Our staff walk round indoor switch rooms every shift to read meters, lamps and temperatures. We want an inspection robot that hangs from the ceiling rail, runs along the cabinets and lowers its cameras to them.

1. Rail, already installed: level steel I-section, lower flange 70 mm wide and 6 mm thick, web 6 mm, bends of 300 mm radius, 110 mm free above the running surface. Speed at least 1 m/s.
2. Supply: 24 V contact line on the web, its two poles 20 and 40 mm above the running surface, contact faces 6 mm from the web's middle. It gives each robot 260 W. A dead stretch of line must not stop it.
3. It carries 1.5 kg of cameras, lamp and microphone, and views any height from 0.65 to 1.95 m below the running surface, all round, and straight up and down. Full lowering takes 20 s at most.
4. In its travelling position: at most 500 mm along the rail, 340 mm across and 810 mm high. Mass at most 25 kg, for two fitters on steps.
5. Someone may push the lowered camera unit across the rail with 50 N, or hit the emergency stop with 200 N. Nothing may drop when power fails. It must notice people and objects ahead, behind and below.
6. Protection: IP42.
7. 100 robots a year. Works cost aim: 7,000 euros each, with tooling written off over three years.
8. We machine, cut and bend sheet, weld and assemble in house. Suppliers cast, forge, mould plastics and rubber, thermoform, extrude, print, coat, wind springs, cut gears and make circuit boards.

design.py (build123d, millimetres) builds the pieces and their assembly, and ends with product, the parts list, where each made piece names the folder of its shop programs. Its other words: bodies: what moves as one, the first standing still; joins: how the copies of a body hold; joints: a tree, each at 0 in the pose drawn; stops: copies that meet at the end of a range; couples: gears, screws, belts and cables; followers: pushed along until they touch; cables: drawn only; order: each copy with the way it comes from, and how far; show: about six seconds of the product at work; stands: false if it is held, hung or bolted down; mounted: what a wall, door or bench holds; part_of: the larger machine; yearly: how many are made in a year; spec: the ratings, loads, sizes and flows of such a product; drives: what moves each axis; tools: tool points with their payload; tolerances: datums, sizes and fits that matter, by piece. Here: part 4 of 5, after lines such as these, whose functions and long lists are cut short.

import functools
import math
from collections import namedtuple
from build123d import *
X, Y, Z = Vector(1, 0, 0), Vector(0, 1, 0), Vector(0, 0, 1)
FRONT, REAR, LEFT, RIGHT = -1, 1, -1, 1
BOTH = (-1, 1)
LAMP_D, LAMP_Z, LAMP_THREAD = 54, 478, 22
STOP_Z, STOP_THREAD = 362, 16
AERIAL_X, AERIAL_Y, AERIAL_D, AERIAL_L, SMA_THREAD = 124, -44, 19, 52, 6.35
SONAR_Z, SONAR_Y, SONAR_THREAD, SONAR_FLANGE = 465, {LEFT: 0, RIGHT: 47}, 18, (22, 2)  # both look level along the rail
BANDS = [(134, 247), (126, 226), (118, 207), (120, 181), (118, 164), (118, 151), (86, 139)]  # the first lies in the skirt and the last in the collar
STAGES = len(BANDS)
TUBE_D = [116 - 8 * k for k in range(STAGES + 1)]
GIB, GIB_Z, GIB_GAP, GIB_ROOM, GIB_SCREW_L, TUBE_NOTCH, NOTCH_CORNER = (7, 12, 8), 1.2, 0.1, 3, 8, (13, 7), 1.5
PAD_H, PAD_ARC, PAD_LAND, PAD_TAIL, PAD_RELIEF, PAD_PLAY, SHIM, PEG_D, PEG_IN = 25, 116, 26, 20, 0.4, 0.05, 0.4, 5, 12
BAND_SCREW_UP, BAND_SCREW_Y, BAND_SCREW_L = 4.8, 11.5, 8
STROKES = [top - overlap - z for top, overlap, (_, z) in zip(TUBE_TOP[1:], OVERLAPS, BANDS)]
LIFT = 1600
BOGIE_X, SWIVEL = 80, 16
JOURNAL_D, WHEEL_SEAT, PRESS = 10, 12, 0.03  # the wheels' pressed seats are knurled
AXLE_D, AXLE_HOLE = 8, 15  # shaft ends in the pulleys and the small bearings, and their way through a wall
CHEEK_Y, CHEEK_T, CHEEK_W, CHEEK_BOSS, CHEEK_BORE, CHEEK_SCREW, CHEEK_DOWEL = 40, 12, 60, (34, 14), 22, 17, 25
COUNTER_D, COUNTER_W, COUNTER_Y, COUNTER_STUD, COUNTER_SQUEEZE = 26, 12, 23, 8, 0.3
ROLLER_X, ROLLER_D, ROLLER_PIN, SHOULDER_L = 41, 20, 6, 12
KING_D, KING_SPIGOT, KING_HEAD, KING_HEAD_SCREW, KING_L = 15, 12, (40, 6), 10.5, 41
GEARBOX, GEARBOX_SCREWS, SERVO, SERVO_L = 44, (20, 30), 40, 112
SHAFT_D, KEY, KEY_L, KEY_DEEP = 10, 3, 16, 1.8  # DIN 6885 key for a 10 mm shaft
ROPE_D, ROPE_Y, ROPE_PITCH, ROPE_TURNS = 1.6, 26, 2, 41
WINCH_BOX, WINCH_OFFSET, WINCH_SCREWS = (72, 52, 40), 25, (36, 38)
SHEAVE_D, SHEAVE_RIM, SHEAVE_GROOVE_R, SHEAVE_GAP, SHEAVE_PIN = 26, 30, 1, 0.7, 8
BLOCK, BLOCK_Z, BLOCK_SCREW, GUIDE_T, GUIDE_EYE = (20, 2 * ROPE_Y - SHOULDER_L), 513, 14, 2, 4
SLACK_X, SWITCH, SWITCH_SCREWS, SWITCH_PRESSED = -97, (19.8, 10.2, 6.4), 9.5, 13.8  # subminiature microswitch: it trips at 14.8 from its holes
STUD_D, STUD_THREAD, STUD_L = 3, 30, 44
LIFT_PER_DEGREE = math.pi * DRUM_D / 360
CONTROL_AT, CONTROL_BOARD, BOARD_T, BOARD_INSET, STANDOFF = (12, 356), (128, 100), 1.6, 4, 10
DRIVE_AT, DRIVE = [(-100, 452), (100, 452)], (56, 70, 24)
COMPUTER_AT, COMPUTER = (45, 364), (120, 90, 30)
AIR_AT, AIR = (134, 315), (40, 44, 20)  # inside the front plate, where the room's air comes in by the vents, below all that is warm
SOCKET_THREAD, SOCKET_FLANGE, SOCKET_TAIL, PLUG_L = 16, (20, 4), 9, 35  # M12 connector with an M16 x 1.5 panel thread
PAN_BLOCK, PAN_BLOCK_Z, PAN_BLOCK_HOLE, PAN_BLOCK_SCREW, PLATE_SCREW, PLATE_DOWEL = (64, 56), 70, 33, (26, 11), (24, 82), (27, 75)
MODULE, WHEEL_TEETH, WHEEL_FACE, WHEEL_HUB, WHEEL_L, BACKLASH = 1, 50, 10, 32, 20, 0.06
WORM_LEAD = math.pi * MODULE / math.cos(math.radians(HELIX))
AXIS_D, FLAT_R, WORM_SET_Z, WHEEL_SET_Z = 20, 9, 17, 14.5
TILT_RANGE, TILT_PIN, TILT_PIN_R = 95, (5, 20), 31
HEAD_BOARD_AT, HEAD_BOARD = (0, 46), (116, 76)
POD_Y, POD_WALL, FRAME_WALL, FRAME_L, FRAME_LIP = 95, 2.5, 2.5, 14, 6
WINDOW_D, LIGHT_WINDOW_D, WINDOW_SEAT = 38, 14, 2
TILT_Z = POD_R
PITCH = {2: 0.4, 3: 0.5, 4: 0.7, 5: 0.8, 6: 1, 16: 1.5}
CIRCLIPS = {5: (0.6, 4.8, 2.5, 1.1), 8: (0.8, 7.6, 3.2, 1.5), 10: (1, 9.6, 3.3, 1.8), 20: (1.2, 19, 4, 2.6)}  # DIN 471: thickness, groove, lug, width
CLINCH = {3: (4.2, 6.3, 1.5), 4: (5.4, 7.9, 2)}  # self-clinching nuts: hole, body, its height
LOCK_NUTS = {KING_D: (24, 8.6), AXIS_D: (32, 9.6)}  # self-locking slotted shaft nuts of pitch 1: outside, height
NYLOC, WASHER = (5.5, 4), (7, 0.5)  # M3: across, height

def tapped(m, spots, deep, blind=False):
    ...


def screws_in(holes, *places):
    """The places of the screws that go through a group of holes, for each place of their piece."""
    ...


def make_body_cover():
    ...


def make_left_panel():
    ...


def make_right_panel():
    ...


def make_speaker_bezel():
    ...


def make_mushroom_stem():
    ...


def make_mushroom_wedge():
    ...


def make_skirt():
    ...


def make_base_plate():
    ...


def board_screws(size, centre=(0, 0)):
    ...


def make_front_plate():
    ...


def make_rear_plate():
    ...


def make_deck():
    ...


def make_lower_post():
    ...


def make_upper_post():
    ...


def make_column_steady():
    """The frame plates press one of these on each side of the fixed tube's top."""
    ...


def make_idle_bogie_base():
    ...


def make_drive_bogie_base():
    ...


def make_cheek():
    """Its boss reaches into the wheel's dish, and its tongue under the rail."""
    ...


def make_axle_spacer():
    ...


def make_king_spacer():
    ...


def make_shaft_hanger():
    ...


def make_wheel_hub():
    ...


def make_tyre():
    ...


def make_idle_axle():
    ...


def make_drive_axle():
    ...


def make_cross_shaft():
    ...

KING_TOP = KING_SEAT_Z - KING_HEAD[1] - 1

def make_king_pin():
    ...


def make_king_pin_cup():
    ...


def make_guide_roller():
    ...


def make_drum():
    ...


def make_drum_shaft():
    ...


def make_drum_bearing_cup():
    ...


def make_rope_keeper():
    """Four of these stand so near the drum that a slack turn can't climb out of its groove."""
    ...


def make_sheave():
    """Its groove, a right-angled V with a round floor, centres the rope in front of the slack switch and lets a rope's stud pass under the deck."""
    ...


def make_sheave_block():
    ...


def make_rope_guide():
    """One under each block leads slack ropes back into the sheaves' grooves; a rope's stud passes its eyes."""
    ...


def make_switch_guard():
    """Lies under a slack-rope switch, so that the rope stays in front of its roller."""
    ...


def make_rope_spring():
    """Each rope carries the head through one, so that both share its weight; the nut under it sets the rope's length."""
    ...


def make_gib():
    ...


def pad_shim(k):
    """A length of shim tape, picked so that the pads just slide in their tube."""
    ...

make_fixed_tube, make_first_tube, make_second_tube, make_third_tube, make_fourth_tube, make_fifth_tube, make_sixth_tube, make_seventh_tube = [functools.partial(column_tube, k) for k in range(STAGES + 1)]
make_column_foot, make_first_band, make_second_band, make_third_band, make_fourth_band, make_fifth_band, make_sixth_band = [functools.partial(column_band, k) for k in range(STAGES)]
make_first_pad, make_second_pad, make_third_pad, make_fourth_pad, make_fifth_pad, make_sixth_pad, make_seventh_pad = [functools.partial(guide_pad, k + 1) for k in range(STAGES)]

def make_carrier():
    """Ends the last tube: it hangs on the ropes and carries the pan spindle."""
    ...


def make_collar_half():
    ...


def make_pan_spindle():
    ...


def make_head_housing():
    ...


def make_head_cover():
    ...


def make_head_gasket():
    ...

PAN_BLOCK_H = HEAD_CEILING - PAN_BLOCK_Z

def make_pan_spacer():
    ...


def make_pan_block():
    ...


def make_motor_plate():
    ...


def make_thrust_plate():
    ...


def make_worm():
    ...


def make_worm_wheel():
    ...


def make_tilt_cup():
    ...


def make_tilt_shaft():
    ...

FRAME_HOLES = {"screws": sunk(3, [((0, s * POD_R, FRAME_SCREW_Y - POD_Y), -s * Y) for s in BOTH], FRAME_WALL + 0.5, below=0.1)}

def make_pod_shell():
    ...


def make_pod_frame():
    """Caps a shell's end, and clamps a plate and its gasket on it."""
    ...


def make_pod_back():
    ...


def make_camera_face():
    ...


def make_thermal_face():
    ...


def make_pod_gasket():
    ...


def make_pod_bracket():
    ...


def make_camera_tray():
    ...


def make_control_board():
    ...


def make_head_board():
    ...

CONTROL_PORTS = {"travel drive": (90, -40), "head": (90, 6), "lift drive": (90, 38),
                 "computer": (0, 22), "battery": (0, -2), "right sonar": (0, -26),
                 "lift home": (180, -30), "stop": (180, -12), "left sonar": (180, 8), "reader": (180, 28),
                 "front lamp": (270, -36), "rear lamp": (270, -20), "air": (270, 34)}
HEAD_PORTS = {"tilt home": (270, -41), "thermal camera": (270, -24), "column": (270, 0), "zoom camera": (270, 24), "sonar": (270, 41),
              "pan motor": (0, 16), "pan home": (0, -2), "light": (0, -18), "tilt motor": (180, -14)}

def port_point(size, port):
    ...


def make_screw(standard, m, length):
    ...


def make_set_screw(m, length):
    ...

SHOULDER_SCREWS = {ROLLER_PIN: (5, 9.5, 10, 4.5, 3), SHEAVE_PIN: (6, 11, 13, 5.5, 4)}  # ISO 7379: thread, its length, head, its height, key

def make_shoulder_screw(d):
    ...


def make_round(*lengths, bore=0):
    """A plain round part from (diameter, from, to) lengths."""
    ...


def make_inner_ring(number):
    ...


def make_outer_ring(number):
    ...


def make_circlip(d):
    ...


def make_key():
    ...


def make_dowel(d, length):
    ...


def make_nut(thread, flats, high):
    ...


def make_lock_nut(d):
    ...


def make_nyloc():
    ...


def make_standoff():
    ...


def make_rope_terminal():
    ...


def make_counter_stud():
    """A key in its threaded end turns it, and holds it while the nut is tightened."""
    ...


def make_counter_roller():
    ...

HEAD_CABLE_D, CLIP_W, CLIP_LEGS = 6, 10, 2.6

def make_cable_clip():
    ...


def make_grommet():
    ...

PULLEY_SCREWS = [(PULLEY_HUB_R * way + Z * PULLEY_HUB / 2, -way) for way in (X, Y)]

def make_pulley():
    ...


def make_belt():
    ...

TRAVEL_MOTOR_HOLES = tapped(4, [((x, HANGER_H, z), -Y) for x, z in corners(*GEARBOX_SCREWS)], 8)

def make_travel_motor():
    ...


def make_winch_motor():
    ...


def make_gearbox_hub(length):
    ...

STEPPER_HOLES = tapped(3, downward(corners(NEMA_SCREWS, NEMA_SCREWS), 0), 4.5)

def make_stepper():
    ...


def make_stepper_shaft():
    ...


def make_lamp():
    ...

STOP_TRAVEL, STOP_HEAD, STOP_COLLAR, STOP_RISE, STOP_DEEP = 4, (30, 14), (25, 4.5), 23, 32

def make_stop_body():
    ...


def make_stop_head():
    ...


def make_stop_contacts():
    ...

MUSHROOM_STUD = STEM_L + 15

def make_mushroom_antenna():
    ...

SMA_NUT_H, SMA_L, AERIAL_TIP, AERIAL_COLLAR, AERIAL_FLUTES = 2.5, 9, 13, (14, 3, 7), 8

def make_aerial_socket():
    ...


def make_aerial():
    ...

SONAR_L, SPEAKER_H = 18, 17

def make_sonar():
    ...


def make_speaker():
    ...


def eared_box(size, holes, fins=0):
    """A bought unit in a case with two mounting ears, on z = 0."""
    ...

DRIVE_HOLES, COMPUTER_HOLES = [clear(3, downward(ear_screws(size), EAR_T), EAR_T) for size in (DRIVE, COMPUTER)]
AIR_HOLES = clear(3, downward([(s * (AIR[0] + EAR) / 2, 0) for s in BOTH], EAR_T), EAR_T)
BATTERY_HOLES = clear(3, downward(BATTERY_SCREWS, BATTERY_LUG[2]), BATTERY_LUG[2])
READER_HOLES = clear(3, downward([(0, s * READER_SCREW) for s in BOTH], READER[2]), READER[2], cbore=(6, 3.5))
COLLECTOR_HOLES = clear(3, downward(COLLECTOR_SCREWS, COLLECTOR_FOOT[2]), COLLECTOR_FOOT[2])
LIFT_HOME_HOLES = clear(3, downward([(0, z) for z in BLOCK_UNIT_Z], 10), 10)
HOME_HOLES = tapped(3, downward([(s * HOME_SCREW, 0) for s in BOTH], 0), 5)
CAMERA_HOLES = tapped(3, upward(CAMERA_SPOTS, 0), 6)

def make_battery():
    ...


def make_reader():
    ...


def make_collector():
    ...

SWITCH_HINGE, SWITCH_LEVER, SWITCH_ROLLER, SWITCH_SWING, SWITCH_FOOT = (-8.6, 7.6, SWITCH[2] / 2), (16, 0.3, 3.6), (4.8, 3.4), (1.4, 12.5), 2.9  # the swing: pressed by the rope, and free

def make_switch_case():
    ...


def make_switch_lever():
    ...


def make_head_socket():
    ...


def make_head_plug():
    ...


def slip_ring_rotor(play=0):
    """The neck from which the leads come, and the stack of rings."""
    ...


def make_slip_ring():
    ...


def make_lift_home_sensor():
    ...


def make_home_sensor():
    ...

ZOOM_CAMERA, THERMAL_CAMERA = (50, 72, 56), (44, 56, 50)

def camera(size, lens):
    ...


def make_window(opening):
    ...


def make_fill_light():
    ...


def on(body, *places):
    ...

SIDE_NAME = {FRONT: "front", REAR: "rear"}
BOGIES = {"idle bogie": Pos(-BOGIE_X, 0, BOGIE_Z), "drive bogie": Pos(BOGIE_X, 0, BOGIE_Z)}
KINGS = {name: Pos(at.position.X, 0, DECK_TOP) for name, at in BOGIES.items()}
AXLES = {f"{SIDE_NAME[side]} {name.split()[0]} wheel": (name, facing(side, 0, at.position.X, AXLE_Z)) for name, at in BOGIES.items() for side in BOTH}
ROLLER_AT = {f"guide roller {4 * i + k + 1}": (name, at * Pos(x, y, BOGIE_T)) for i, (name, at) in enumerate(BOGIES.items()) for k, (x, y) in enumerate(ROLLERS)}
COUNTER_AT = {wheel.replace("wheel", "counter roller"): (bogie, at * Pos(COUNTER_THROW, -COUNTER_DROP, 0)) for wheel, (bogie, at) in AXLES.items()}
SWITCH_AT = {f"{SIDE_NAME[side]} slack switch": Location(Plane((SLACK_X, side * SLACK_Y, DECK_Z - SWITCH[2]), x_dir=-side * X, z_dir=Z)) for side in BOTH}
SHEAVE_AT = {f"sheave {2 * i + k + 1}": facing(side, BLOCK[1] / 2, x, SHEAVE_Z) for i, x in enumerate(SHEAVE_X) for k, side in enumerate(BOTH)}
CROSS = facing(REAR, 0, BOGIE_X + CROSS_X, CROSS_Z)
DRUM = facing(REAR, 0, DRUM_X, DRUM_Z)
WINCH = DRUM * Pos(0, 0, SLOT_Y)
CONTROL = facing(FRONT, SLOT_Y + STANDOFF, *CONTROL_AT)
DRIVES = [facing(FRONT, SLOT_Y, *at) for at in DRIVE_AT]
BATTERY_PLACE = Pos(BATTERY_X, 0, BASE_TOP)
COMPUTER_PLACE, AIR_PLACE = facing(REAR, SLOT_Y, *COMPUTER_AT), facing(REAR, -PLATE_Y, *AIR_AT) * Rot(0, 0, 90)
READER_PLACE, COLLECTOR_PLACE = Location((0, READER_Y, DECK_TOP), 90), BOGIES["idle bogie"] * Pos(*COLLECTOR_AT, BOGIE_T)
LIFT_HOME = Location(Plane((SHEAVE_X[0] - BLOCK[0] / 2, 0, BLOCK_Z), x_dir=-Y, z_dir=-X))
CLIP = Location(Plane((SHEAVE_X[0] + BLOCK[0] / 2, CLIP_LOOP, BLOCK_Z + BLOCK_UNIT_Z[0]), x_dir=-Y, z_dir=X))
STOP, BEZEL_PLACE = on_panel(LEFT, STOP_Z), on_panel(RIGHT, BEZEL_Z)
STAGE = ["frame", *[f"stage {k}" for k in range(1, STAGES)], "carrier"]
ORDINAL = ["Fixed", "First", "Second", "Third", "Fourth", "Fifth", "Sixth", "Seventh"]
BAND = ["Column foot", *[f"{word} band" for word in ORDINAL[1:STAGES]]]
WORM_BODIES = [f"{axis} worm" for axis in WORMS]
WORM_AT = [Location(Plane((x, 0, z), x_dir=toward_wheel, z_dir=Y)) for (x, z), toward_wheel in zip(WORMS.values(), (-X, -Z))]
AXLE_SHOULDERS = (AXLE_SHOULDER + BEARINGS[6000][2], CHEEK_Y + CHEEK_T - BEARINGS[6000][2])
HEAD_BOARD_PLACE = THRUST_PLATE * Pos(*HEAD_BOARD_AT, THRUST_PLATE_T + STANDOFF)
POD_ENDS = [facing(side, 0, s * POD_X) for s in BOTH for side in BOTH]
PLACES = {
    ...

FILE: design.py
    "Pod frame screw": on("pods", *screws_in(FRAME_HOLES["screws"], *[at * Pos(0, 0, POD_Y) for at in POD_ENDS])),

    "Control board": on("frame", CONTROL),
    "Head board": on("head", HEAD_BOARD_PLACE),
    "Board standoff": [(body, at * Pos(x, y, -STANDOFF)) for body, at, size in (("frame", CONTROL, CONTROL_BOARD), ("head", HEAD_BOARD_PLACE, HEAD_BOARD)) for x, y in board_screws(size)],
    "Board screw": [(body, at * Pos(x, y, BOARD_T)) for body, at, size in (("frame", CONTROL, CONTROL_BOARD), ("head", HEAD_BOARD_PLACE, HEAD_BOARD)) for x, y in board_screws(size)],
    "Servo drive": on("frame", *DRIVES),
    "Drive screw": on("frame", *screws_in(DRIVE_HOLES, *DRIVES)),
    "Computer": on("frame", COMPUTER_PLACE),
    "Air sensor": on("frame", AIR_PLACE),
    "Unit screw": on("frame", *screws_in(COMPUTER_HOLES, COMPUTER_PLACE), *screws_in(AIR_HOLES, AIR_PLACE)),
    "Battery": on("frame", BATTERY_PLACE),
    "Battery screw": on("frame", *screws_in(BATTERY_HOLES, BATTERY_PLACE)),
    "Tag reader": on("frame", READER_PLACE),
    "Reader screw": on("frame", *screws_in(READER_HOLES, READER_PLACE)),
    "Current collector": on("idle bogie", COLLECTOR_PLACE),
    "Collector screw": on("idle bogie", *screws_in(COLLECTOR_HOLES, COLLECTOR_PLACE)),
    "Lift home sensor": on("frame", LIFT_HOME),
    "Lift sensor screw": on("frame", *screws_in(LIFT_HOME_HOLES, LIFT_HOME)),
    "Cable clip": on("frame", CLIP),
    "Clip screw": on("frame", CLIP * Pos(0, 0, CLIP_LEGS)),
}

# Every screw, set screw and nut whose thread is in metal is fitted with medium-strength thread locker
SCREWS = {
    "Plate screw": ("ISO10642", 4, 10), "Deck screw": ("ISO10642", 4, 10), "Lower post screw": ("ISO4762", 4, 10), "Upper post screw": ("ISO4762", 4, 12),
    "Steady screw": ("ISO4762", 4, 8), "Cover screw": ("ISO7045", 5, 10), "Panel screw": ("ISO10642", 3, 6), "Bezel screw": ("ISO10642", 3, 8),
    "Skirt screw": ("ISO7380", 4, 12), "King cup screw": ("ISO4762", 4, 8), "Cheek screw": ("ISO4762", 5, 16), "Tension screw": ("ISO7380", 4, 12),
    "Winch screw": ("ISO4762", 4, 40), "Drum cup screw": ("ISO4762", 3, 8), "Sheave block screw": ("ISO10642", 4, 12), "Band screw": ("ISO4762", 3, BAND_SCREW_L),
    "Foot screw": ("ISO4762", 4, 14), "Carrier screw": ("ISO4762", 3, BAND_SCREW_L), "Collar screw": ("ISO4762", 4, 12), "Spindle screw": ("ISO4762", 4, 14),
    "Head cover screw": ("ISO4762", 4, 12), "Pan block screw": ("ISO10642", 4, 12), "Retainer screw": ("ISO7380", 4, 6), "Thrust plate screw": ("ISO4762", 4, 14),
    "Motor plate screw": ("ISO4762", 4, 12), "Stepper screw": ("ISO10642", 3, 8), "Home sensor screw": ("ISO4762", 3, 10), "Tilt cup screw": ("ISO10642", 4, 10),
    "Bracket screw": ("ISO10642", 3, 10), "Tray screw": ("ISO4762", 3, 8), "Light screw": ("ISO4762", 3, 6), "Pod frame screw": ("ISO10642", 3, 8),
    "Board screw": ("ISO4762", 3, 6), "Drive screw": ("ISO7380", 3, 6), "Unit screw": ("ISO7380", 3, 6), "Battery screw": ("ISO4762", 3, 10),
    "Reader screw": ("ISO4762", 3, 10), "Collector screw": ("ISO4762", 3, 8), "Lift sensor screw": ("ISO4762", 3, 16), "Clip screw": ("ISO7380", 4, 8),
    "Guide screw": ("ISO7380", 3, 8), "King pin screw": ("ISO10642", 5, 12), "Keeper screw": ("ISO4762", 4, 10), "Switch screw": ("ISO4762", 2, 12),
}
SET_SCREWS = {"Pulley set screw": (4, 5), "Wheel set screw": (5, 6), "Worm set screw": (3, 4), "Bracket set screw": (5, 12), "Gib screw": (6, GIB_SCREW_L), "Slip ring screw": (3, 8)}
DOWELS = {"Cheek dowel": (4, 12), "Plate dowel": (3, 10), "Tilt stop pin": TILT_PIN}
CLINCH_AT = {"Clinch nut": 4, "Winch nut": 4, **dict.fromkeys(("Panel nut", "Front unit nut", "Rear unit nut", "Bezel nut", "Band nut"), 3)}
BEARING_AT = {"King bearing": 6002, "Axle bearing": 6000, "Cross bearing": 698, "Drum bearing": 698, "Pan bearing": 6805, "Worm bearing": 625, "Tilt bearing": 6804}
CIRCLIP_AT = {"Axle circlip": JOURNAL_D, "Drum circlip": SHAFT_D, "Drum bearing circlip": AXLE_D, "Worm circlip": 5, "Tilt circlip": AXIS_D}
# panel nuts: thread, pitch, across flats, height
NUTS = {"Status lamp nut": (LAMP_THREAD, 1.5, 27, 5), "Stop button nut": (STOP_THREAD, 1, 19, 4), "Mushroom nut": (12, 1, 17, 4), "Aerial nut": (SMA_THREAD, 0.7, 10, SMA_NUT_H), "Obstacle sensor nut": (SONAR_THREAD, 1, 22, 4)}


def standard(name):
    """The screw, nut, dowel, circlip or bearing ring of that name."""
    if name in SCREWS:
        return make_screw(*SCREWS[name])
    if name in SET_SCREWS:
        return make_set_screw(*SET_SCREWS[name])
    if name in DOWELS:
        return make_dowel(*DOWELS[name])
    if name in CLINCH_AT:
        hole, body, high = CLINCH[CLINCH_AT[name]]
        return make_round((hole, -0.9, 0), (body, 0, high), bore=CLINCH_AT[name])
    if name in CIRCLIP_AT:
        return make_circlip(CIRCLIP_AT[name])
    if name in NUTS:
        return make_nut(NUTS[name][0], *NUTS[name][2:])
    bearing, ring = name.rsplit(" ", 1)
    return (make_inner_ring if ring == "inner" else make_outer_ring)(BEARING_AT[bearing])


def placed(name, piece=None):
    piece = piece or standard(name)
    return [place * piece for _, place in PLACES[name]]


if __name__ == "__main__":
    assembly = Compound(children=[
        *placed("Base plate", make_base_plate()),  # Base plate
        *placed("Front plate", make_front_plate()),  # Front plate
        *placed("Rear plate", make_rear_plate()),  # Rear plate
        *placed("Plate screw"),  # Plate screw
        *placed("Clinch nut"),  # Clinch nut
        *placed("Panel nut"),  # Panel nut
        *placed("Front unit nut"),  # Front unit nut
        *placed("Front grommet", make_grommet()),  # Front grommet
        *placed("Rear unit nut"),  # Rear unit nut
        *placed("Rear grommet", make_grommet()),  # Rear grommet
        *placed("Deck", make_deck()),  # Deck
        *placed("Deck screw"),  # Deck screw
        *placed("Lower post", make_lower_post()),  # Lower post
        *placed("Lower post screw"),  # Lower post screw
        *placed("Upper post", make_upper_post()),  # Upper post
        *placed("Upper post screw"),  # Upper post screw
        *placed("Column steady", make_column_steady()),  # Column steady
        *placed("Steady screw"),  # Steady screw
        *placed("Body cover", make_body_cover()),  # Body cover
        *placed("Cover screw"),  # Cover screw
        *placed("Status lamp", make_lamp()),  # Status lamp
        *placed("Status lamp nut"),  # Status lamp nut
        *placed("Left panel", make_left_panel()),  # Left panel
        *placed("Right panel", make_right_panel()),  # Right panel
        *placed("Panel screw"),  # Panel screw
        *placed("Stop button body", make_stop_body()),  # Stop button body
        *placed("Stop button head", make_stop_head()),  # Stop button head
        *placed("Stop button nut"),  # Stop button nut
        *placed("Stop button contacts", make_stop_contacts()),  # Stop button contacts
        *placed("Speaker bezel", make_speaker_bezel()),  # Speaker bezel
        *placed("Bezel screw"),  # Bezel screw
        *placed("Bezel nut"),  # Bezel nut
        *placed("Loudspeaker", make_speaker()),  # Loudspeaker
        *placed("Mushroom stem", make_mushroom_stem()),  # Mushroom stem
        *placed("Mushroom wedge", make_mushroom_wedge()),  # Mushroom wedge
        *placed("Mushroom antenna", make_mushroom_antenna()),  # Mushroom antenna
        *placed("Mushroom nut"),  # Mushroom nut
        *placed("Aerial socket", make_aerial_socket()),  # Aerial socket
        *placed("Aerial nut"),  # Aerial nut
        *placed("Stub aerial", make_aerial()),  # Stub aerial
        *placed("Aerial collar", make_round(AERIAL_COLLAR, bore=SMA_THREAD)),  # Aerial collar
        *placed("Obstacle sensor", make_sonar()),  # Obstacle sensor
        *placed("Obstacle sensor nut"),  # Obstacle sensor nut
        *placed("Skirt", make_skirt()),  # Skirt
        *placed("Skirt screw"),  # Skirt screw
        *placed("King pin cup", make_king_pin_cup()),  # King pin cup
        *placed("King cup screw"),  # King cup screw
        *placed("King bearing outer"),  # King bearing outer
        *placed("King bearing inner"),  # King bearing inner
        *placed("King pin", make_king_pin()),  # King pin
        *placed("King pin screw"),  # King pin screw
        *placed("King spacer", make_king_spacer()),  # King spacer
        *placed("King pin nut", make_lock_nut(KING_D)),  # King pin nut
        *placed("Idle bogie base", make_idle_bogie_base()),  # Idle bogie base
        *placed("Drive bogie base", make_drive_bogie_base()),  # Drive bogie base
        *placed("Cheek", make_cheek()),  # Cheek
        *placed("Cheek dowel"),  # Cheek dowel
        *placed("Cheek screw"),  # Cheek screw
        *placed("Axle bearing outer"),  # Axle bearing outer
        *placed("Axle bearing inner"),  # Axle bearing inner
        *placed("Axle spacer", make_axle_spacer()),  # Axle spacer
        *placed("Idle axle", make_idle_axle()),  # Idle axle
        *placed("Drive axle", make_drive_axle()),  # Drive axle
        *placed("Axle circlip"),  # Axle circlip
        *placed("Wheel hub", make_wheel_hub()),  # Wheel hub
        *placed("Tyre", make_tyre()),  # Tyre
        *placed("Guide roller", make_guide_roller()),  # Guide roller
        *placed("Roller screw", make_shoulder_screw(ROLLER_PIN)),  # Roller screw
        *placed("Counter roller", make_counter_roller()),  # Counter roller
        *placed("Counter roller stud", make_counter_stud()),  # Counter roller stud
        *placed("Counter roller nut", make_nut(COUNTER_STUD, 13, 4)),  # Counter roller nut
        *placed("Travel motor", make_travel_motor()),  # Travel motor
        *placed("Travel motor hub", make_gearbox_hub(GEARBOX)),  # Travel motor hub
        *placed("Cross shaft", make_cross_shaft()),  # Cross shaft
        *placed("Shaft key", make_key()),  # Shaft key
        *placed("Shaft hanger", make_shaft_hanger()),  # Shaft hanger
        *placed("Cross bearing outer"),  # Cross bearing outer
        *placed("Cross bearing inner"),  # Cross bearing inner
        *placed("Tension screw"),  # Tension screw
        *placed("Pulley", make_pulley()),  # Pulley
        *placed("Pulley set screw"),  # Pulley set screw
        *placed("Belt", make_belt()),  # Belt
        *placed("Winch motor", make_winch_motor()),  # Winch motor
        *placed("Winch motor hub", make_gearbox_hub(WINCH_BOX[2])),  # Winch motor hub
        *placed("Winch screw"),  # Winch screw
        *placed("Winch nut"),  # Winch nut
        *placed("Drum", make_drum()),  # Drum
        *placed("Drum shaft", make_drum_shaft()),  # Drum shaft
        *placed("Drum circlip"),  # Drum circlip
        *placed("Drum bearing outer"),  # Drum bearing outer
        *placed("Drum bearing inner"),  # Drum bearing inner
        *placed("Drum bearing circlip"),  # Drum bearing circlip
        *placed("Drum bearing cup", make_drum_bearing_cup()),  # Drum bearing cup
        *placed("Drum cup screw"),  # Drum cup screw
        *placed("Rope keeper", make_rope_keeper()),  # Rope keeper
        *placed("Keeper screw"),  # Keeper screw
        *placed("Sheave block", make_sheave_block()),  # Sheave block
        *placed("Sheave block screw"),  # Sheave block screw
        *placed("Rope guide", make_rope_guide()),  # Rope guide
        *placed("Guide screw"),  # Guide screw
        *placed("Sheave", make_sheave()),  # Sheave
        *placed("Sheave screw", make_shoulder_screw(SHEAVE_PIN)),  # Sheave screw
        *placed("Slack switch", make_switch_case()),  # Slack switch
        *placed("Slack switch lever", make_switch_lever()),  # Slack switch lever
        *placed("Switch guard", make_switch_guard()),  # Switch guard
        *placed("Switch screw"),  # Switch screw
        *placed("Fixed tube", make_fixed_tube()),  # Fixed tube
        *placed("First tube", make_first_tube()),  # First tube
        *placed("Second tube", make_second_tube()),  # Second tube
        *placed("Third tube", make_third_tube()),  # Third tube
        *placed("Fourth tube", make_fourth_tube()),  # Fourth tube
        *placed("Fifth tube", make_fifth_tube()),  # Fifth tube
        *placed("Sixth tube", make_sixth_tube()),  # Sixth tube
        *placed("Seventh tube", make_seventh_tube()),  # Seventh tube
        *placed("First pad", make_first_pad()),  # First pad
        *placed("Second pad", make_second_pad()),  # Second pad
        *placed("Third pad", make_third_pad()),  # Third pad
        *placed("Fourth pad", make_fourth_pad()),  # Fourth pad
        *placed("Fifth pad", make_fifth_pad()),  # Fifth pad
        *placed("Sixth pad", make_sixth_pad()),  # Sixth pad
        *placed("Seventh pad", make_seventh_pad()),  # Seventh pad
        *placed("First shim", pad_shim(1)),  # First shim
        *placed("Second shim", pad_shim(2)),  # Second shim
        *placed("Third shim", pad_shim(3)),  # Third shim
        *placed("Fourth shim", pad_shim(4)),  # Fourth shim
        *placed("Fifth shim", pad_shim(5)),  # Fifth shim
        *placed("Sixth shim", pad_shim(6)),  # Sixth shim
        *placed("Seventh shim", pad_shim(7)),  # Seventh shim
        *placed("Column foot", make_column_foot()),  # Column foot
        *placed("First band", make_first_band()),  # First band
        *placed("Second band", make_second_band()),  # Second band
        *placed("Third band", make_third_band()),  # Third band
        *placed("Fourth band", make_fourth_band()),  # Fourth band
        *placed("Fifth band", make_fifth_band()),  # Fifth band
        *placed("Sixth band", make_sixth_band()),  # Sixth band
        *placed("Band screw"),  # Band screw
        *placed("Band nut"),  # Band nut
        *placed("Gib", make_gib()),  # Gib
        *placed("Gib screw"),  # Gib screw
        *placed("Foot screw"),  # Foot screw
        *placed("Carrier", make_carrier()),  # Carrier
        *placed("Carrier screw"),  # Carrier screw
        *placed("Rope terminal", make_rope_terminal()),  # Rope terminal
        *placed("Rope spring", make_rope_spring()),  # Rope spring
        *placed("Rope washer", make_round((WASHER[0], 0, WASHER[1]), bore=3.2)),  # Rope washer
        *placed("Rope nut", make_nyloc()),  # Rope nut
        *placed("Head socket", make_head_socket()),  # Head socket
        *placed("Head plug", make_head_plug()),  # Head plug
        *placed("Collar half", make_collar_half()),  # Collar half
        *placed("Collar screw"),  # Collar screw
        *placed("Pan spindle", make_pan_spindle()),  # Pan spindle
        *placed("Spindle screw"),  # Spindle screw
        *placed("Spindle nut", make_lock_nut(AXIS_D)),  # Spindle nut
        *placed("Slip ring", make_slip_ring()),  # Slip ring
        *placed("Slip ring rotor", slip_ring_rotor()),  # Slip ring rotor
        *placed("Slip ring screw"),  # Slip ring screw
        *placed("Head housing", make_head_housing()),  # Head housing
        *placed("Head gasket", make_head_gasket()),  # Head gasket
        *placed("Head cover", make_head_cover()),  # Head cover
        *placed("Head cover screw"),  # Head cover screw
        *placed("Pan block", make_pan_block()),  # Pan block
        *placed("Pan block screw"),  # Pan block screw
        *placed("Pan bearing outer"),  # Pan bearing outer
        *placed("Pan bearing inner"),  # Pan bearing inner
        *placed("Pan spacer", make_pan_spacer()),  # Pan spacer
        *placed("Plate dowel"),  # Plate dowel
        *placed("Worm wheel", make_worm_wheel()),  # Worm wheel
        *placed("Wheel set screw"),  # Wheel set screw
        *placed("Tilt stop pin"),  # Tilt stop pin
        *placed("Worm", make_worm()),  # Worm
        *placed("Worm set screw"),  # Worm set screw
        *placed("Worm bearing outer"),  # Worm bearing outer
        *placed("Worm bearing inner"),  # Worm bearing inner
        *placed("Worm circlip"),  # Worm circlip
        *placed("Retainer screw"),  # Retainer screw
        *placed("Thrust plate", make_thrust_plate()),  # Thrust plate
        *placed("Thrust plate screw"),  # Thrust plate screw
        *placed("Motor plate", make_motor_plate()),  # Motor plate
        *placed("Motor plate screw"),  # Motor plate screw
        *placed("Stepper motor", make_stepper()),  # Stepper motor
        *placed("Stepper shaft", make_stepper_shaft()),  # Stepper shaft
        *placed("Stepper screw"),  # Stepper screw
        *placed("Home sensor", make_home_sensor()),  # Home sensor
        *placed("Home sensor screw"),  # Home sensor screw
        *placed("Tilt cup", make_tilt_cup()),  # Tilt cup
        *placed("Tilt cup screw"),  # Tilt cup screw
        *placed("Tilt bearing outer"),  # Tilt bearing outer
        *placed("Tilt bearing inner"),  # Tilt bearing inner
        *placed("Tilt shaft", make_tilt_shaft()),  # Tilt shaft
        *placed("Tilt circlip"),  # Tilt circlip
        *placed("Pod shell", make_pod_shell()),  # Pod shell
        *placed("Pod bracket", make_pod_bracket()),  # Pod bracket
        *placed("Bracket screw"),  # Bracket screw
        *placed("Bracket set screw"),  # Bracket set screw
        *placed("Camera tray", make_camera_tray()),  # Camera tray
        *placed("Tray screw"),  # Tray screw
        *placed("Thermal camera", camera(THERMAL_CAMERA, 36)),  # Thermal camera
        *placed("Zoom camera", camera(ZOOM_CAMERA, 42)),  # Zoom camera
        *placed("Fill light", make_fill_light()),  # Fill light
        *placed("Light screw"),  # Light screw
        *placed("Pod gasket", make_pod_gasket()),  # Pod gasket
        *placed("Pod back", make_pod_back()),  # Pod back
        *placed("Thermal face", make_thermal_face()),  # Thermal face
        *placed("Camera face", make_camera_face()),  # Camera face
        *placed("Germanium window", make_window(WINDOW_D)),  # Germanium window
        *placed("Camera window", make_window(WINDOW_D)),  # Camera window
        *placed("Light window", make_window(LIGHT_WINDOW_D)),  # Light window
        *placed("Microphone", make_round((9.7, 0, 4.5))),  # Microphone
        *placed("Pod frame", make_pod_frame()),  # Pod frame
        *placed("Pod frame screw"),  # Pod frame screw
        *placed("Control board", make_control_board()),  # Control board
        *placed("Head board", make_head_board()),  # Head board
        *placed("Board standoff", make_standoff()),  # Board standoff
        *placed("Board screw"),  # Board screw
        *placed("Servo drive", eared_box(DRIVE, DRIVE_HOLES, fins=6)),  # Servo drive
        *placed("Drive screw"),  # Drive screw
        *placed("Computer", eared_box(COMPUTER, COMPUTER_HOLES, fins=14)),  # Computer
        *placed("Air sensor", eared_box(AIR, AIR_HOLES, fins=4)),  # Air sensor
        *placed("Unit screw"),  # Unit screw
        *placed("Battery", make_battery()),  # Battery
        *placed("Battery screw"),  # Battery screw
        *placed("Tag reader", make_reader()),  # Tag reader
        *placed("Reader screw"),  # Reader screw
        *placed("Current collector", make_collector()),  # Current collector
        *placed("Collector screw"),  # Collector screw
        *placed("Lift home sensor", make_lift_home_sensor()),  # Lift home sensor
        *placed("Lift sensor screw"),  # Lift sensor screw
        *placed("Cable clip", make_cable_clip()),  # Cable clip
        *placed("Clip screw"),  # Clip screw
    ])
    assembly.position = (0, 0, TILT_Z)


# ---------------------------------------------------------------- product

def world(*point):
    return list(Vector(*point) + Z * TILT_Z)


def copies(name, *numbers):
    return [f"{name}-{k}" for k in numbers or range(1, len(PLACES[name]) + 1)]


def place_of(copy):
    name, number = copy.rsplit("-", 1)
    return PLACES[name][int(number) - 1][1]


def made(material, finish, *names):
    return {name: {"folder": name.lower().replace(" ", "_"), "material": material, "finish": finish} for name in names}


def bought(name, material, finish, grams, *threads, **more):
    return {"bought": name, "material": material, "finish": finish, "grams": grams, **({"threads": list(threads)} if threads else {}), **more}


def thread(male, d, pitch, start, end):
    return {"male": male, "d": d, "pitch": pitch, "from": [0, 0, start], "to": [0, 0, end]}


def threads_of(holes):
    return [{"male": False, "d": holes.d, "pitch": PITCH[holes.tap], "from": list(at), "to": list(Vector(at) + along * holes.deep)} for at, along in holes.spots]


def panel_nut(name, unit, material, finish, grams):
    d, pitch, _, high = NUTS[name]
    return {name: bought(unit, material, finish, grams, thread(False, d, pitch, 0, high))}


TRAVEL_UNIT = "servo gear motor 24 V 100 W 3000 rpm with encoder and spring brake, hypoid gearbox 10:1, hollow shaft 10, IP42 or better"
WINCH_UNIT = "servo gear motor 24 V 100 W 3000 rpm with encoder and spring brake, self-locking worm gearbox 80:1, hollow shaft 10, IP42 or better"
STEPPER_UNIT = "hybrid stepper motor, NEMA 17 flange, 34 long, 1.3 A, 0.26 N m, with plug"
STOP_UNIT = "low emergency stop button, 16 mm thread, 30 mm head, 23 high, twist release, 2 NC, 3 A"
LAMP_UNIT, SONAR_UNIT = "LED dome lamp 54 mm, green, 24 V 1 W, with plug", "ultrasonic obstacle sensor M18, 2 m, 24 V, NPN, with plug, IP42 or better"
MUSHROOM_UNIT, SOCKET_UNIT = "mushroom antenna 86 mm, 4G, stud M12", "SMA bulkhead socket with pigtail"
AERIAL_UNIT, COUNTER_UNIT = "stub antenna 2.4 and 5 GHz, SMA plug, 19 x 49", "stud track roller 26 x 12, needle bearing, polyurethane tyre, stud M8, 0.5 eccentric, hexagon socket in the threaded end"
SWITCH_UNIT = "limit microswitch, case 20 x 10, roller lever, changeover, 5 A, solder lugs"
SLIP_RING_UNIT = "capsule slip ring 12.4 x 26, 12 ways, 2 A, with two twisted pairs for 100 Mbit/s"

PIECES = {
    **made("ABS", "white paint", "Body cover", "Head cover"),
    **made("ABS", "#77797c paint", "Skirt"),
    **made("aluminium 5052-H32", "white paint", "Left panel", "Right panel"),
    **made("aluminium 5052-H32", "aluminium", "Front plate", "Rear plate", "Base plate", "Camera tray"),
    **made("aluminium 5052-H32", "#a6a6a6 paint", "Pod back", "Camera face", "Thermal face"),
    **made("aluminium 6061-T6", "aluminium", "Deck", "Lower post", "Upper post", "King pin cup", "Idle bogie base", "Drive bogie base", "Cheek", "Wheel hub", "Shaft hanger", "Drum",
           "Drum bearing cup", "Sheave block", "Carrier", "Pan block", "Thrust plate", "Motor plate", "Pod bracket", "Mushroom wedge", "Column steady", "Rope keeper"),
    **made("aluminium 6061-T6", "#dedede anodised aluminium", *BAND),
    **made("aluminium 6061-T6", "#55575a anodised aluminium", "Tilt cup"),
    **made("aluminium 6061-T6", "#77797c paint", "Mushroom stem"),
    **made("aluminium 6061-T6", "white paint", "Pod frame"),
    **made("aluminium 6063-T6", "white paint", "Head housing", "Pod shell"),
    **made("aluminium 6063-T6", "aluminium", *[f"{word} tube" for word in ORDINAL]),
    **made("acetal (POM)", "#dedede plastic", "Gib", "Guide roller", "Sheave", "Rope guide", "Switch guard"),
    **made("PA12", "white paint", "Collar half"),
    **made("PA12", "#77797c paint", "Speaker bezel"),
    **made("PA12", "white plastic", *[f"{word} pad" for word in ORDINAL[1:]]),
    **made("stainless steel 303", "stainless steel", "Idle axle", "Drive axle", "Cross shaft", "Pan spindle", "Tilt shaft", "Axle spacer", "King spacer", "Pan spacer"),
    **made("spring steel", "steel", "Rope spring"),
    **made("alloy steel 42CrMo4", "blackened steel", "King pin", "Drum shaft", "Worm"),
    **made("phosphor bronze", "bronze", "Worm wheel"),
    **made("TPU", "#d98a1c plastic", "Tyre"),
    **made("foam", "black rubber", "Pod gasket", "Head gasket"),  # closed-cell EPDM
    **made("FR4", "green", "Control board", "Head board"),

    **{name: {"bought": f"{norm} M{m}x{length}", "finish": "stainless steel"} for name, (norm, m, length) in SCREWS.items()},
    **{name: {"bought": f"ISO4026 M{m}x{length}"} for name, (m, length) in SET_SCREWS.items()},
    **{f"{name} {ring}": {"bought": f"BEARING {number}"} for name, number in BEARING_AT.items() for ring in ("inner", "outer")},
    **{name: bought(f"shaft circlip DIN 471 {d} x {CIRCLIPS[d][0]}, groove {CIRCLIPS[d][1]} x {CIRCLIPS[d][0] + 0.1:.1f}", "spring steel", "blackened spring steel", round(d**2 / 250, 1), flexible=True) for name, d in CIRCLIP_AT.items()},
    **{name: bought(f"shoulder screw {d} x {SHOULDER_L}, M{SHOULDER_SCREWS[d][0]}, ISO 7379, 12.9", "alloy steel 12.9", "blackened steel", grams, thread(True, SHOULDER_SCREWS[d][0], PITCH[SHOULDER_SCREWS[d][0]], 0, -SHOULDER_SCREWS[d][1]))
       for name, d, grams in (("Roller screw", ROLLER_PIN, 6.5), ("Sheave screw", SHEAVE_PIN, 11.9))},
    **{name: {"bought": f"CLINCH M{m}"} for name, m in CLINCH_AT.items()},
    **dict.fromkeys(("Front grommet", "Rear grommet"), bought("rubber grommet for a 25 mm hole, 25 x 19, 2 mm panel", "rubber", "black rubber", 3, flexible=True)),
    **{name: {"bought": f"ISO2338 {d}x{length}"} for name, (d, length) in DOWELS.items()},
    **{f"{word} shim": bought(f"self-adhesive polyester shim tape, {PAD_H} wide, 0.1 to 0.8 thick", "PET", "#c8a050 plastic", round(0.014 * TUBE_D[k], 1), flexible=True) for k, word in enumerate(ORDINAL) if k},
    "Counter roller nut": {"bought": f"ISO4035 M{COUNTER_STUD}"},
    "Rope washer": {"bought": f"ISO7089 M{STUD_D}"},
    "Rope nut": {"bought": f"ISO10511 M{STUD_D}"},
    "Counter roller": bought(COUNTER_UNIT, "TPU", "#d98a1c plastic", 18),
    "Counter roller stud": bought(COUNTER_UNIT, "bearing steel 100Cr6", "steel", 24, thread(True, COUNTER_STUD, 1.25, CHEEK_Y + CHEEK_T - 3, CHEEK_Y + CHEEK_T + 5)),
    "Slack switch": bought(SWITCH_UNIT, "PBT-GF30", "black plastic", 1.6),
    "Slack switch lever": bought(SWITCH_UNIT, "stainless steel 304", "stainless steel", 0.25),
    "Head socket": bought("circular connector M12 A, 12 pins, panel, front mount, with leads, 30 V, 1.5 A", "brass", "nickel", 15,
                          thread(True, SOCKET_THREAD, PITCH[SOCKET_THREAD], 0, -SOCKET_TAIL), thread(False, 12, 1, SOCKET_FLANGE[1], SOCKET_FLANGE[1] - 9)),
    "Head plug": bought("circular cable plug M12 A, 12 pins, straight, shielded, metal shell, 30 V, 1.5 A", "brass", "nickel", 25, thread(True, 12, 1, 0, -8)),
    "Slip ring": bought(SLIP_RING_UNIT, "PC", "black plastic", 8),
    "Slip ring rotor": bought(SLIP_RING_UNIT, "PC", "black plastic", 1),
    "Shaft key": bought("parallel key DIN6885 A 3 x 3 x 16, steel C45", "steel C45", "steel", 1.1),
    **{name: bought(f"self-locking slotted shaft nut M{d}x1 with nylon ring", "steel", "zinc steel", grams, thread(False, d, 1, 0, LOCK_NUTS[d][1])) for name, d, grams in (("King pin nut", KING_D, 13), ("Spindle nut", AXIS_D, 28))},
    "Board standoff": bought("brass board pillar M3, 10 high with a stud of 6, 5.5 across flats", "brass", "brass", 2.2, thread(True, 3, 0.5, 0, -6), thread(False, 3, 0.5, STANDOFF, STANDOFF - 6)),
    "Rope terminal": bought("swaged stud terminal M3 for 1.2 mm wire rope", "stainless steel 316", "stainless steel", 2.2, thread(True, STUD_D, PITCH[STUD_D], 0, STUD_THREAD)),
    "Cable clip": bought("nylon cable clamp for 6 mm, band 10 x 1.2, hole 4.4", "PA6", "black plastic", 0.6),
    "Pulley": bought("timing pulley HTD 3M, 30 teeth, 9 mm belt, bore 8", "aluminium 6061", "aluminium", 24.3, *threads_of(tapped(4, PULLEY_SCREWS, 6))),
    "Belt": bought("timing belt round-tooth 3 mm, 9 wide, endless, 300 long, 100 teeth", "rubber", "black rubber", 5.9, flexible=True),

    "Travel motor": bought(TRAVEL_UNIT, "aluminium", "black paint", 1010, *threads_of(TRAVEL_MOTOR_HOLES)),
    "Travel motor hub": bought(TRAVEL_UNIT, "steel", "steel", 60),
    "Winch motor": bought(WINCH_UNIT, "aluminium", "black paint", 1180),
    "Winch motor hub": bought(WINCH_UNIT, "steel", "steel", 55),
    "Stepper motor": bought(STEPPER_UNIT, "laminated steel", "black paint", 216, *threads_of(STEPPER_HOLES)),
    "Stepper shaft": bought(STEPPER_UNIT, "stainless steel 303", "ground steel", 4.1),
    "Status lamp": bought(LAMP_UNIT, "PC", "#00e000 plastic", 32, thread(True, LAMP_THREAD, 1.5, 0, -14)),
    "Stop button body": bought(STOP_UNIT, "PA6", "grey plastic", 6, thread(True, STOP_THREAD, 1, 0, -12)),
    "Stop button head": bought(STOP_UNIT, "PA6", "#c00000 plastic", 7),
    "Stop button contacts": bought(STOP_UNIT, "PA6", "black plastic", 10),
    "Mushroom antenna": bought(MUSHROOM_UNIT, "ASA", "#8c8e91 plastic", 85, thread(True, 12, 1, 20 - MUSHROOM_STUD, -MUSHROOM_STUD)),
    "Aerial socket": bought(SOCKET_UNIT, "brass", "brass", 4, thread(True, SMA_THREAD, 0.7, 0, SMA_L)),
    "Stub aerial": bought(AERIAL_UNIT, "TPE", "#4a4c4e plastic", 9),
    "Aerial collar": bought(AERIAL_UNIT, "brass", "nickel", 4, thread(False, SMA_THREAD, 0.7, *AERIAL_COLLAR[1:])),
    "Obstacle sensor": bought(SONAR_UNIT, "PBT-GF30", "#303030 plastic", 15, thread(True, SONAR_THREAD, 1, 0, -SONAR_L)),
    **panel_nut("Status lamp nut", LAMP_UNIT, "PA6", "black plastic", 2),
    **panel_nut("Stop button nut", STOP_UNIT, "PA6", "grey plastic", 1),
    **panel_nut("Mushroom nut", MUSHROOM_UNIT, "brass", "nickel", 5),
    **panel_nut("Aerial nut", SOCKET_UNIT, "brass", "brass", 1),
    **panel_nut("Obstacle sensor nut", SONAR_UNIT, "PA6", "black plastic", 1),
    "Loudspeaker": bought("voice loudspeaker, 57 across and 17 deep, 4 ohm, 1 W, with plug", "zinc steel", "black", 50),
    "Servo drive": bought("servo drive 24 V, 6 A, 15 A peak, CAN, with brake output and limit switch inputs", "aluminium", "#24508c paint", 130),
    "Computer": bought("fanless industrial computer 24 V 12 W with Wi-Fi, 4G, CAN, two 100BASE-T1 single-pair Ethernet ports and audio output", "aluminium", "#3a3d40 paint", 420),
    "Air sensor": bought("air sensor for temperature, humidity, ozone and smoke, 24 V, RS485", "ABS", "#d8d8d0 plastic", 40),
    "Battery": bought("lithium-ion buffer battery pack 25.2 V 9.6 Ah, 14 cells 21700, 20 A, with fused 24 V inlet, charger that backs off at 10.8 A of inlet current, change-over, main switch, protection board and thermistor", "ABS", "#1d5fb0 plastic", 1200),
    "Tag reader": bought("RFID tag reader 13.56 MHz, 24 V, RS485, IP42 or better", "PBT-GF30", "#e0b020 plastic", 25),
    "Current collector": bought("current collector, 2 poles, 24 V 15 A, sprung copper-graphite shoes", "PA6-GF30", "#2c2c2c plastic", 90),
    "Lift home sensor": bought("inductive proximity sensor 24 V, 8 mm on all metals, NPN, IP42 or better", "PBT-GF30", "#e0b020 plastic", 12),
    "Home sensor": bought("reflective photoelectric home sensor 5 V, NPN", "PC", "black plastic", 4, *threads_of(HOME_HOLES)),
    "Zoom camera": bought("zoom camera block 30x, 1080p, 100BASE-T1 single-pair Ethernet, with biased and amplified microphone input, 12 V 6 W", "aluminium", "#2a2a2a paint", 330, *threads_of(CAMERA_HOLES)),
    "Thermal camera": bought("thermal camera 160 x 120, 25 Hz, 100BASE-T1 single-pair Ethernet, 12 V 3 W", "aluminium", "#2a2a2a paint", 210, *threads_of(CAMERA_HOLES)),
    "Fill light": bought("LED spot 12 V 3 W with driver", "aluminium", "aluminium", 16),
    "Microphone": bought("electret microphone, 9.7 across and 4.5 high, with leads", "aluminium", "aluminium", 0.6),
    "Germanium window": bought("germanium window 42 x 2, coated", "germanium", "#3b3448 paint", 15),
    "Camera window": bought("glass window 42 x 2, coated", "glass", "clear", 7),
    "Light window": bought("glass window 18 x 2", "glass", "clear", 1.3),
}

BODIES = {"frame": []}
for piece_name, piece_places in PLACES.items():
    for copy_name, (body_name, _) in zip(copies(piece_name), piece_places):
        BODIES.setdefault(body_name, []).append(copy_name)


def joined(how, firsts, seconds):
    """Joins each of the first copies to one of the second, which share them out evenly."""
    return [[first, seconds[k * len(seconds) // len(firsts)], how] for k, first in enumerate(firsts)]


AXLE_COPIES, BASE_COPIES = copies("Idle axle") + copies("Drive axle"), ["Idle bogie base-1", "Drive bogie base-1"]
PLATE_COPIES = ["Front plate-1", "Rear plate-1"]
JOINS = [
    *[join for nut, sheets in (("Clinch nut", PLATE_COPIES), ("Panel nut", PLATE_COPIES), ("Front unit nut", PLATE_COPIES[:1]), ("Rear unit nut", PLATE_COPIES[1:]), ("Winch nut", PLATE_COPIES[1:]),
                               ("Bezel nut", ["Right panel-1"]), ("Band nut", [f"{word} tube-1" for word in ORDINAL]))
      for join in joined("press", copies(nut), sheets)],
    *joined("press", copies("King bearing outer"), copies("King pin cup")),
    *joined("press", copies("Plate dowel"), ["Pan block-1"]),
    ["Tilt stop pin-1", "Worm wheel-2", "press"],
    *joined("press", copies("Cheek dowel"), BASE_COPIES),
    *joined("press", copies("Wheel hub"), AXLE_COPIES),
    *joined("overmould", copies("Tyre"), copies("Wheel hub")),
    # the ground tilt shaft is only a push fit in its inner rings, and two circlips keep it there
    *[join for bearing, housings, shafts in (("Axle bearing", copies("Cheek"), AXLE_COPIES), ("Cross bearing", copies("Shaft hanger"), ["Cross shaft-1"]),
                                             ("Drum bearing", ["Drum bearing cup-1"], ["Drum shaft-1"]), ("Pan bearing", ["Pan block-1"], ["Pan spindle-1"]),
                                             ("Worm bearing", ["Thrust plate-1"], copies("Worm")), ("Tilt bearing", copies("Tilt cup"), ["Tilt shaft-1"]))
      for join in joined("press", copies(f"{bearing} outer"), housings) + joined("press", copies(f"{bearing} inner"), shafts)],
    *[join for word in ORDINAL[1:] for join in joined("glue", copies(f"{word} shim"), [f"{word} tube-1"]) + joined("glue", copies(f"{word} pad"), copies(f"{word} shim"))],
    *joined("glue", ["Germanium window-1", "Microphone-1", "Camera window-1", "Light window-1"], ["Thermal face-1", "Camera face-1"]),
    ["Loudspeaker-1", "Right panel-1", "glue"],
]


def joint(name, kind, parent, child, at, axis, reach=None, **more):
    return {"name": name, "type": kind, "on": parent, "moves": child, "at": world(at), "axis": list(axis), **({"range": reach} if reach else {}), **more}


def idler(body, parent, place, along, axis=None):
    """A hinge without a range, on the Z of a place."""
    return joint(body, "hinge", parent, body, (place * Pos(0, 0, along)).position, axis or Plane(place).z_dir)


JOINTS = [
    # the rail steers the bogies; their range is what a 300 mm bend asks, and no stop ends it
    *[joint(f"{name} swivel", "hinge", "frame", name, (at * Pos(0, 0, KING_TOP - KING_L / 2)).position, Z, [-SWIVEL, SWIVEL], holds_by="load") for name, at in KINGS.items()],
    # the robot runs along the building's rail, 220 mm for a turn of this shaft; the rail turns the idle wheels and the rollers
    joint("travel", "hinge", "drive bogie", "cross shaft", CROSS.position, Y),
    *[idler(wheel, bogie, at, sum(AXLE_SHOULDERS) / 2, Y) for wheel, (bogie, at) in AXLES.items()],
    *[idler(roller, bogie, at, SHOULDER_L / 2) for roller, (bogie, at) in ROLLER_AT.items()],
    *[idler(roller, bogie, at, COUNTER_Y + COUNTER_W / 2, Y) for roller, (bogie, at) in COUNTER_AT.items()],
    *[idler(sheave, "frame", at, SHOULDER_L / 2, Y) for sheave, at in SHEAVE_AT.items()],
    # a taut rope holds each lever pressed; a slack one lets it spring out
    *[joint(switch, "hinge", "frame", switch, (at * Pos(SWITCH_HINGE)).position, Z, [0, SWITCH_SWING[1] - SWITCH_SWING[0]]) for switch, at in SWITCH_AT.items()],
    joint("lift winch", "hinge", "frame", "drum", DRUM.position, Y, [0, LIFT / LIFT_PER_DEGREE]),
    # the carrier hangs on two ropes, which turn the sheaves, and the seventh tube slides in the sixth as the other stages do
    joint("lift", "cord", "frame", "carrier", (0, -ROPE_Y, BLOCK_Z - GUIDE_T / 2), -Z, [0, LIFT]),
    *[joint(STAGE[k], "slide", STAGE[k - 1], STAGE[k], (0, 0, BANDS[k - 1][1]), -Z, [0, STROKES[k - 1]]) for k in range(1, STAGES)],
    joint("pan", "hinge", "carrier", "head", (0, 0, PAN_BLOCK_Z + PAN_BLOCK_H / 2), Z),  # endless, through the slip ring
    joint("tilt", "hinge", "head", "pods", (0, 0, 0), X, [-TILT_RANGE, TILT_RANGE]),
    *[idler(worm, "head", at, 0) for worm, at in zip(WORM_BODIES, WORM_AT)],
    joint("stop button", "slide", "frame", "stop button", STOP.position, -Plane(STOP).z_dir, [0, STOP_TRAVEL]),
]

COUPLES = [
    *[{"follows": f"{SIDE_NAME[side]} drive wheel", "drive": "travel", "between": copies("Pulley", 2 * k + 1, 2 * k + 2), "belt": f"Belt-{k + 1}"} for k, side in enumerate(BOTH)],
    {"follows": "lift", "drive": "lift winch", "ratio": LIFT_PER_DEGREE, "drum": "Drum-1"},
    {"follows": "pan worm", "drive": "pan", "ratio": WHEEL_TEETH, "between": ["Worm-1", "Worm wheel-1"]},
    {"follows": "tilt worm", "drive": "tilt", "ratio": WHEEL_TEETH, "between": ["Worm-2", "Worm wheel-2"]},
]


def put(names, way=None, travel=30, **more):
    """Steps that bring copies in from a direction, or each along its own Z."""
    names = [copy for name in ([names] if isinstance(names, str) else names) for copy in (copies(name) if name in PLACES else [name])]
    ways = {}
    for copy in names:
        ways.setdefault(tuple(round(v, 4) + 0 for v in (way or Plane(place_of(copy)).z_dir)), []).append(copy)
    return [{"put": together, "from": list(direction), "travel": travel, **more} for direction, together in ways.items()]


def brought(copy, *moves):
    """A step that brings a copy in round corners; the moves lead from its place outward."""
    return [{"put": [copy], "path": [list(move) for move in moves]}]


def rings(bearing, *numbers):
    return [step for k in numbers or range(1, len(PLACES[f"{bearing} inner"]) + 1) for step in put([f"{bearing} outer-{k}", f"{bearing} inner-{k}"])]


def bearing_pair(bearing, spacer, k):
    return [*rings(bearing, 2 * k - 1), *put(copies(spacer, k), Plane(place_of(f"{bearing} inner-{2 * k}")).z_dir, 40), *rings(bearing, 2 * k)]


def group(name, way, travel, *parts):
    """What is built aside, and then put in as one."""
    return [{"group": name, "steps": [step for part in parts for step in part]}, {"put": [f"@{name}"], "from": list(way), "travel": travel}]


def cheek_steps(k):
    outward = Plane(place_of(f"Cheek-{k}")).z_dir
    # hub and tyre come from the mould as one
    tyred = group(f"wheel {k}", -outward, 70, put(copies("Wheel hub", k)), put(copies("Tyre", k), in_place="poured"), put([AXLE_COPIES[k - 1]]))
    return group(f"cheek {k}", Z, 90, put(copies("Cheek", k)), bearing_pair("Axle bearing", "Axle spacer", k), tyred, put(copies("Axle circlip", k)),
                 put([f"Counter roller-{k}", f"Counter roller stud-{k}"], -outward), put(copies("Counter roller nut", k)))


def bogie_steps(k, *more):
    four = range(4 * k - 3, 4 * k + 1)
    return group(list(BOGIES)[k - 1], Z, 240, put([BASE_COPIES[k - 1]]), put(copies("King pin", k), -Z), put(copies("King pin screw", *four)), put(copies("Cheek dowel", *four), -Z),
                 cheek_steps(2 * k - 1), cheek_steps(2 * k), put(copies("Cheek screw", *four)), put(copies("Guide roller", *four)), put(copies("Roller screw", *four)), *more) + brought(f"King pin nut-{k}", -45 * Z, 38 * Y, BOTH[k - 1] * 130 * X)


TRAVEL_DRIVE_STEPS = [
    *group("travel drive", -Z, 60, put("Cross shaft"), put(copies("Shaft key", 1)), put(["Travel motor", "Travel motor hub"], travel=100),
           *[group(f"hanger {k}", side * Y, 40, put(copies("Shaft hanger", k)), rings("Cross bearing", k)) for k, side in zip((1, 2), BOTH)]),
    *put("Tension screw"), *put(copies("Pulley", 1, 2), -Y), *put(copies("Pulley", 3, 4), Y), *put("Pulley set screw", travel=10),
    *put("Belt", in_place="wound")]  # each endless belt goes on with its two pulleys, and is then tightened in the slots


def stage_steps(k):
    """A tube goes in from above, with its pads; its band comes from below, with the gibs drawn back until the next tube is in."""
    word, two, four = ORDINAL[k], (2 * k + 1, 2 * k + 2), range(4 * k + 1, 4 * k + 5)
    tube = put(f"{word} tube") + put(copies("Band nut", *four), travel=8)
    if k:
        tube = group(f"tube {k}", Z, 420, tube, *[put(copies(f"{word} {name}", n), side * Y) for name in ("shim", "pad") for n, side in zip((1, 2), BOTH)])
    if k == STAGES:
        return tube
    return [*tube, *group(f"band {k}", -Z, 40, put(BAND[k]), put(copies("Gib", *two)), put(copies("Gib screw", *two))), *put(copies("Band screw", *four))]


def plate_steps(side, *more):
    k = (side + 1) // 2
    of = lambda name, count: copies(name, *range(k * count + 1, (k + 1) * count + 1))
    word = SIDE_NAME[side].title()
    return group(f"{SIDE_NAME[side]} plate", side * Y, 130, put(f"{word} plate"), put([*of("Clinch nut", 8), *of("Panel nut", 2), f"{word} unit nut"], travel=8),
                 put(f"{word} grommet", travel=8),
                 put(of("Lower post", 2), side * Y), put(of("Lower post screw", 2)), put(of("Column steady", 1), -side * Y), put(of("Steady screw", 2)), *more) + put(of("Plate screw", 4))


def panel_steps(side, *more):
    k = (side + 3) // 2
    return group(f"side panel {k}", side * X, 110, put("Left panel" if side == LEFT else "Right panel"), put(copies("Obstacle sensor", k)), put(copies("Obstacle sensor nut", k), travel=20),
                 put(copies("Aerial socket", k), Z, 14), put(copies("Aerial nut", k)), put([f"Aerial collar-{k}", f"Stub aerial-{k}"]), *more) + put(copies("Panel screw", *range(4 * k - 3, 4 * k + 1)))


def pod_steps(k, camera_name, face, windows, *more):
    side, four, six = BOTH[k - 1], range(4 * k - 3, 4 * k + 1), range(6 * k - 5, 6 * k + 1)
    inside = group(f"camera {k}", Y, 120, put(copies("Camera tray", k)), put([f"Pod bracket-{k}"], Z), put(camera_name), put(copies("Tray screw", *six)), *more)
    return [*group(f"pod {k}", side * X, 40, put(copies("Pod shell", k)), inside, put(copies("Bracket screw", *four))), *put(copies("Bracket set screw", 2 * k - 1, 2 * k), travel=100),
            *put(copies("Pod gasket", 2 * k - 1, 2 * k)), *put(copies("Pod back", k)), *group(face.lower(), Y, 30, put(face), put(windows)),
            *put(copies("Pod frame", 2 * k - 1, 2 * k)), *put(copies("Pod frame screw", *four))]


HEAD_STEPS = [
    put("Head housing"), put(copies("Obstacle sensor", 3)), put(copies("Obstacle sensor nut", 3), travel=20),
    *[group(f"tilt cup {k}", -side * X, 20, put(copies("Tilt cup", k)), rings("Tilt bearing", k)) for k, side in zip((1, 2), BOTH)], put("Tilt cup screw"),
    group("pan block", -Y, 90, put("Pan block"), bearing_pair("Pan bearing", "Pan spacer", 1), put("Plate dowel")), put("Pan block screw"),
    put("Pan spindle", travel=70), put(copies("Worm wheel", 1), -Z, 35), put("Spindle nut", travel=12),
    group("tilt wheel", -Y, 80, put(copies("Worm wheel", 2)), put("Tilt stop pin")), put("Tilt shaft", travel=210), put("Tilt circlip"), put("Wheel set screw", travel=40),
    group("thrust plate", -Y, 50, put("Thrust plate"), rings("Worm bearing"), put("Retainer screw"), put("Home sensor", Y), put("Home sensor screw"), put(copies("Board standoff", 5, 6, 7, 8))), put("Thrust plate screw"),
    *[put(copies("Worm", k), Y, 80, lead=WORM_LEAD, at=world(at.position)) for k, at in zip((1, 2), WORM_AT)],
    put("Worm circlip"),
    group("motors", Y, 60, put("Motor plate"), *[put([f"Stepper motor-{k}", f"Stepper shaft-{k}"], Y, 40) for k in (1, 2)], put("Stepper screw")), put("Motor plate screw"),
    brought("Worm set screw-1", -40 * Z, 60 * Y), brought("Worm set screw-2", 30 * X, -25 * Z, 60 * Y),  # tightened last, so that each worm's thrust goes to its own bearing
    put("Head board"), put(copies("Board screw", 5, 6, 7, 8)),
    put(["Slip ring", "Slip ring rotor"], travel=45), put("Slip ring screw", travel=12),  # its leads get their plug's housing once they are through the spindle
    *[group(f"head cover {k}", side * Y, 40, put(copies("Head cover", k)), put(copies("Head gasket", k), -side * Y)) for k, side in zip((1, 2), BOTH)], put("Head cover screw", travel=50),
    # the ropes and the coiled cable hang out of the column while they are fastened here
    group("carrier", Z, 30, put("Carrier"), put("Head socket"), put("Rope terminal"), put("Rope spring", -Z), put("Rope washer"), put("Rope nut")), put("Spindle screw"), put("Head plug"),
]

ORDER = [
    *put("Base plate"), *group("column", -Z, 300, *[stage_steps(k) for k in range(STAGES + 1)]), *put("Foot screw"), *put("Battery", X, 80), *put("Battery screw"),
    *plate_steps(REAR, put("Winch nut", travel=8), put(["Winch motor", "Winch motor hub"]), put("Winch screw", travel=50), put("Computer"), put(copies("Unit screw", 1, 2, 3, 4))),
    *group("drum", -Y, 170, put("Drum shaft"), put(copies("Shaft key", 2), travel=10), put("Drum", travel=160), put("Drum circlip", travel=110), put(copies("Shaft key", 3))), *put("Rope keeper", -Y, 130),
    *plate_steps(FRONT, put("Servo drive"), put("Drive screw"), put(copies("Board standoff", 1, 2, 3, 4)), put("Control board"), put(copies("Board screw", 1, 2, 3, 4)),
                 put("Air sensor"), put(copies("Unit screw", 5, 6))),
    *rings("Drum bearing"), *put("Drum bearing circlip"), *put("Drum bearing cup"), *put("Drum cup screw"), *put("Keeper screw"),
    *group("deck", Z, 220, put("Deck"), *[group(f"king pin cup {k}", -Z, 30, put(copies("King pin cup", k)), bearing_pair("King bearing", "King spacer", k)) for k in (1, 2)], put("King cup screw"),
           group("centre sheaves", -Z, 30, put(copies("Sheave block", 1)), put("Lift home sensor"), put("Lift sensor screw"), put("Cable clip"), put("Clip screw")), put(copies("Sheave block", 2), -Z),
           put("Sheave block screw"), put("Rope guide", -Z), put("Guide screw"), put("Sheave"), put("Sheave screw"), put("Upper post", Z), put("Upper post screw"),
           *[put([f"Slack switch-{k}", f"Slack switch lever-{k}"], -Z) for k in (1, 2)], put("Switch guard", -Z), put("Switch screw"), put("Tag reader"), put("Reader screw")),
    *put("Deck screw"), *bogie_steps(1, put("Current collector"), put("Collector screw")), *bogie_steps(2, TRAVEL_DRIVE_STEPS),
    *panel_steps(LEFT, put(["Stop button body", "Stop button head"]), put("Stop button nut", travel=14), put("Stop button contacts", -Plane(STOP).z_dir, 10)),
    *panel_steps(RIGHT, put("Bezel nut", travel=8), put("Loudspeaker", -X), put("Speaker bezel"), put("Bezel screw"), put("Mushroom stem"), put("Mushroom antenna", travel=60), put("Mushroom wedge", travel=20), put("Mushroom nut", travel=12)),
    *put("Skirt", -Z, 160), *put("Skirt screw"),
    *group("head", -Z, 60, *HEAD_STEPS), *put("Carrier screw"), *put(copies("Collar half", 1), X, 90), *put(copies("Collar half", 2), -X, 90), *put("Collar screw", travel=50),
    *pod_steps(1, "Thermal camera", "Thermal face", ["Germanium window", "Microphone"]),
    *pod_steps(2, "Zoom camera", "Camera face", ["Camera window", "Light window"], put("Fill light", -Z), put("Light screw")),
    *[step for k, side in zip((1, 2), BOTH) for step in group(f"cover {k}", side * Y, 80, put(copies("Body cover", k)), put(copies("Status lamp", k)), put(copies("Status lamp nut", k), travel=20))],
    *put("Cover screw"),
]

# ---------------------------------------------------------------- cables

BEND, COIL_R, COIL_TURNS, COIL_Z, PLUG_Z, PLUG_IN = 3.3, 18, 48, (483, 193), BOARD_T + 3.5, 2
ON_CONTROL = {name: CONTROL * Pos(port_point([side - 2 * PLUG_IN for side in CONTROL_BOARD], port)) * Pos(0, 0, PLUG_Z) for name, port in CONTROL_PORTS.items()}
ON_HEAD = {name: HEAD_BOARD_PLACE * Pos(port_point([side - 2 * PLUG_IN for side in HEAD_BOARD], port)) * Pos(0, 0, PLUG_Z) for name, port in HEAD_PORTS.items()}
ON_DRIVE = lambda k, side, along: DRIVES[k] * Pos(side * DRIVE[0] / 2, along, 14)
ON_COMPUTER = lambda side, along: COMPUTER_PLACE * Pos(-side * COMPUTER[0] / 2, along, 14)
ON_TRAVEL_MOTOR = lambda x: CROSS * Pos(x, -GEARBOX / 2 - SERVO_L, 0)
ON_WINCH_MOTOR = lambda y: WINCH * Pos(SERVO / 2 - WINCH_OFFSET, WINCH_BOX[1] / 2 + y, WINCH_BOX[2] / 2)
ON_SWITCH = [at * Pos(0.8, -SWITCH_FOOT - 6.4, SWITCH[2] / 2) for at in SWITCH_AT.values()]
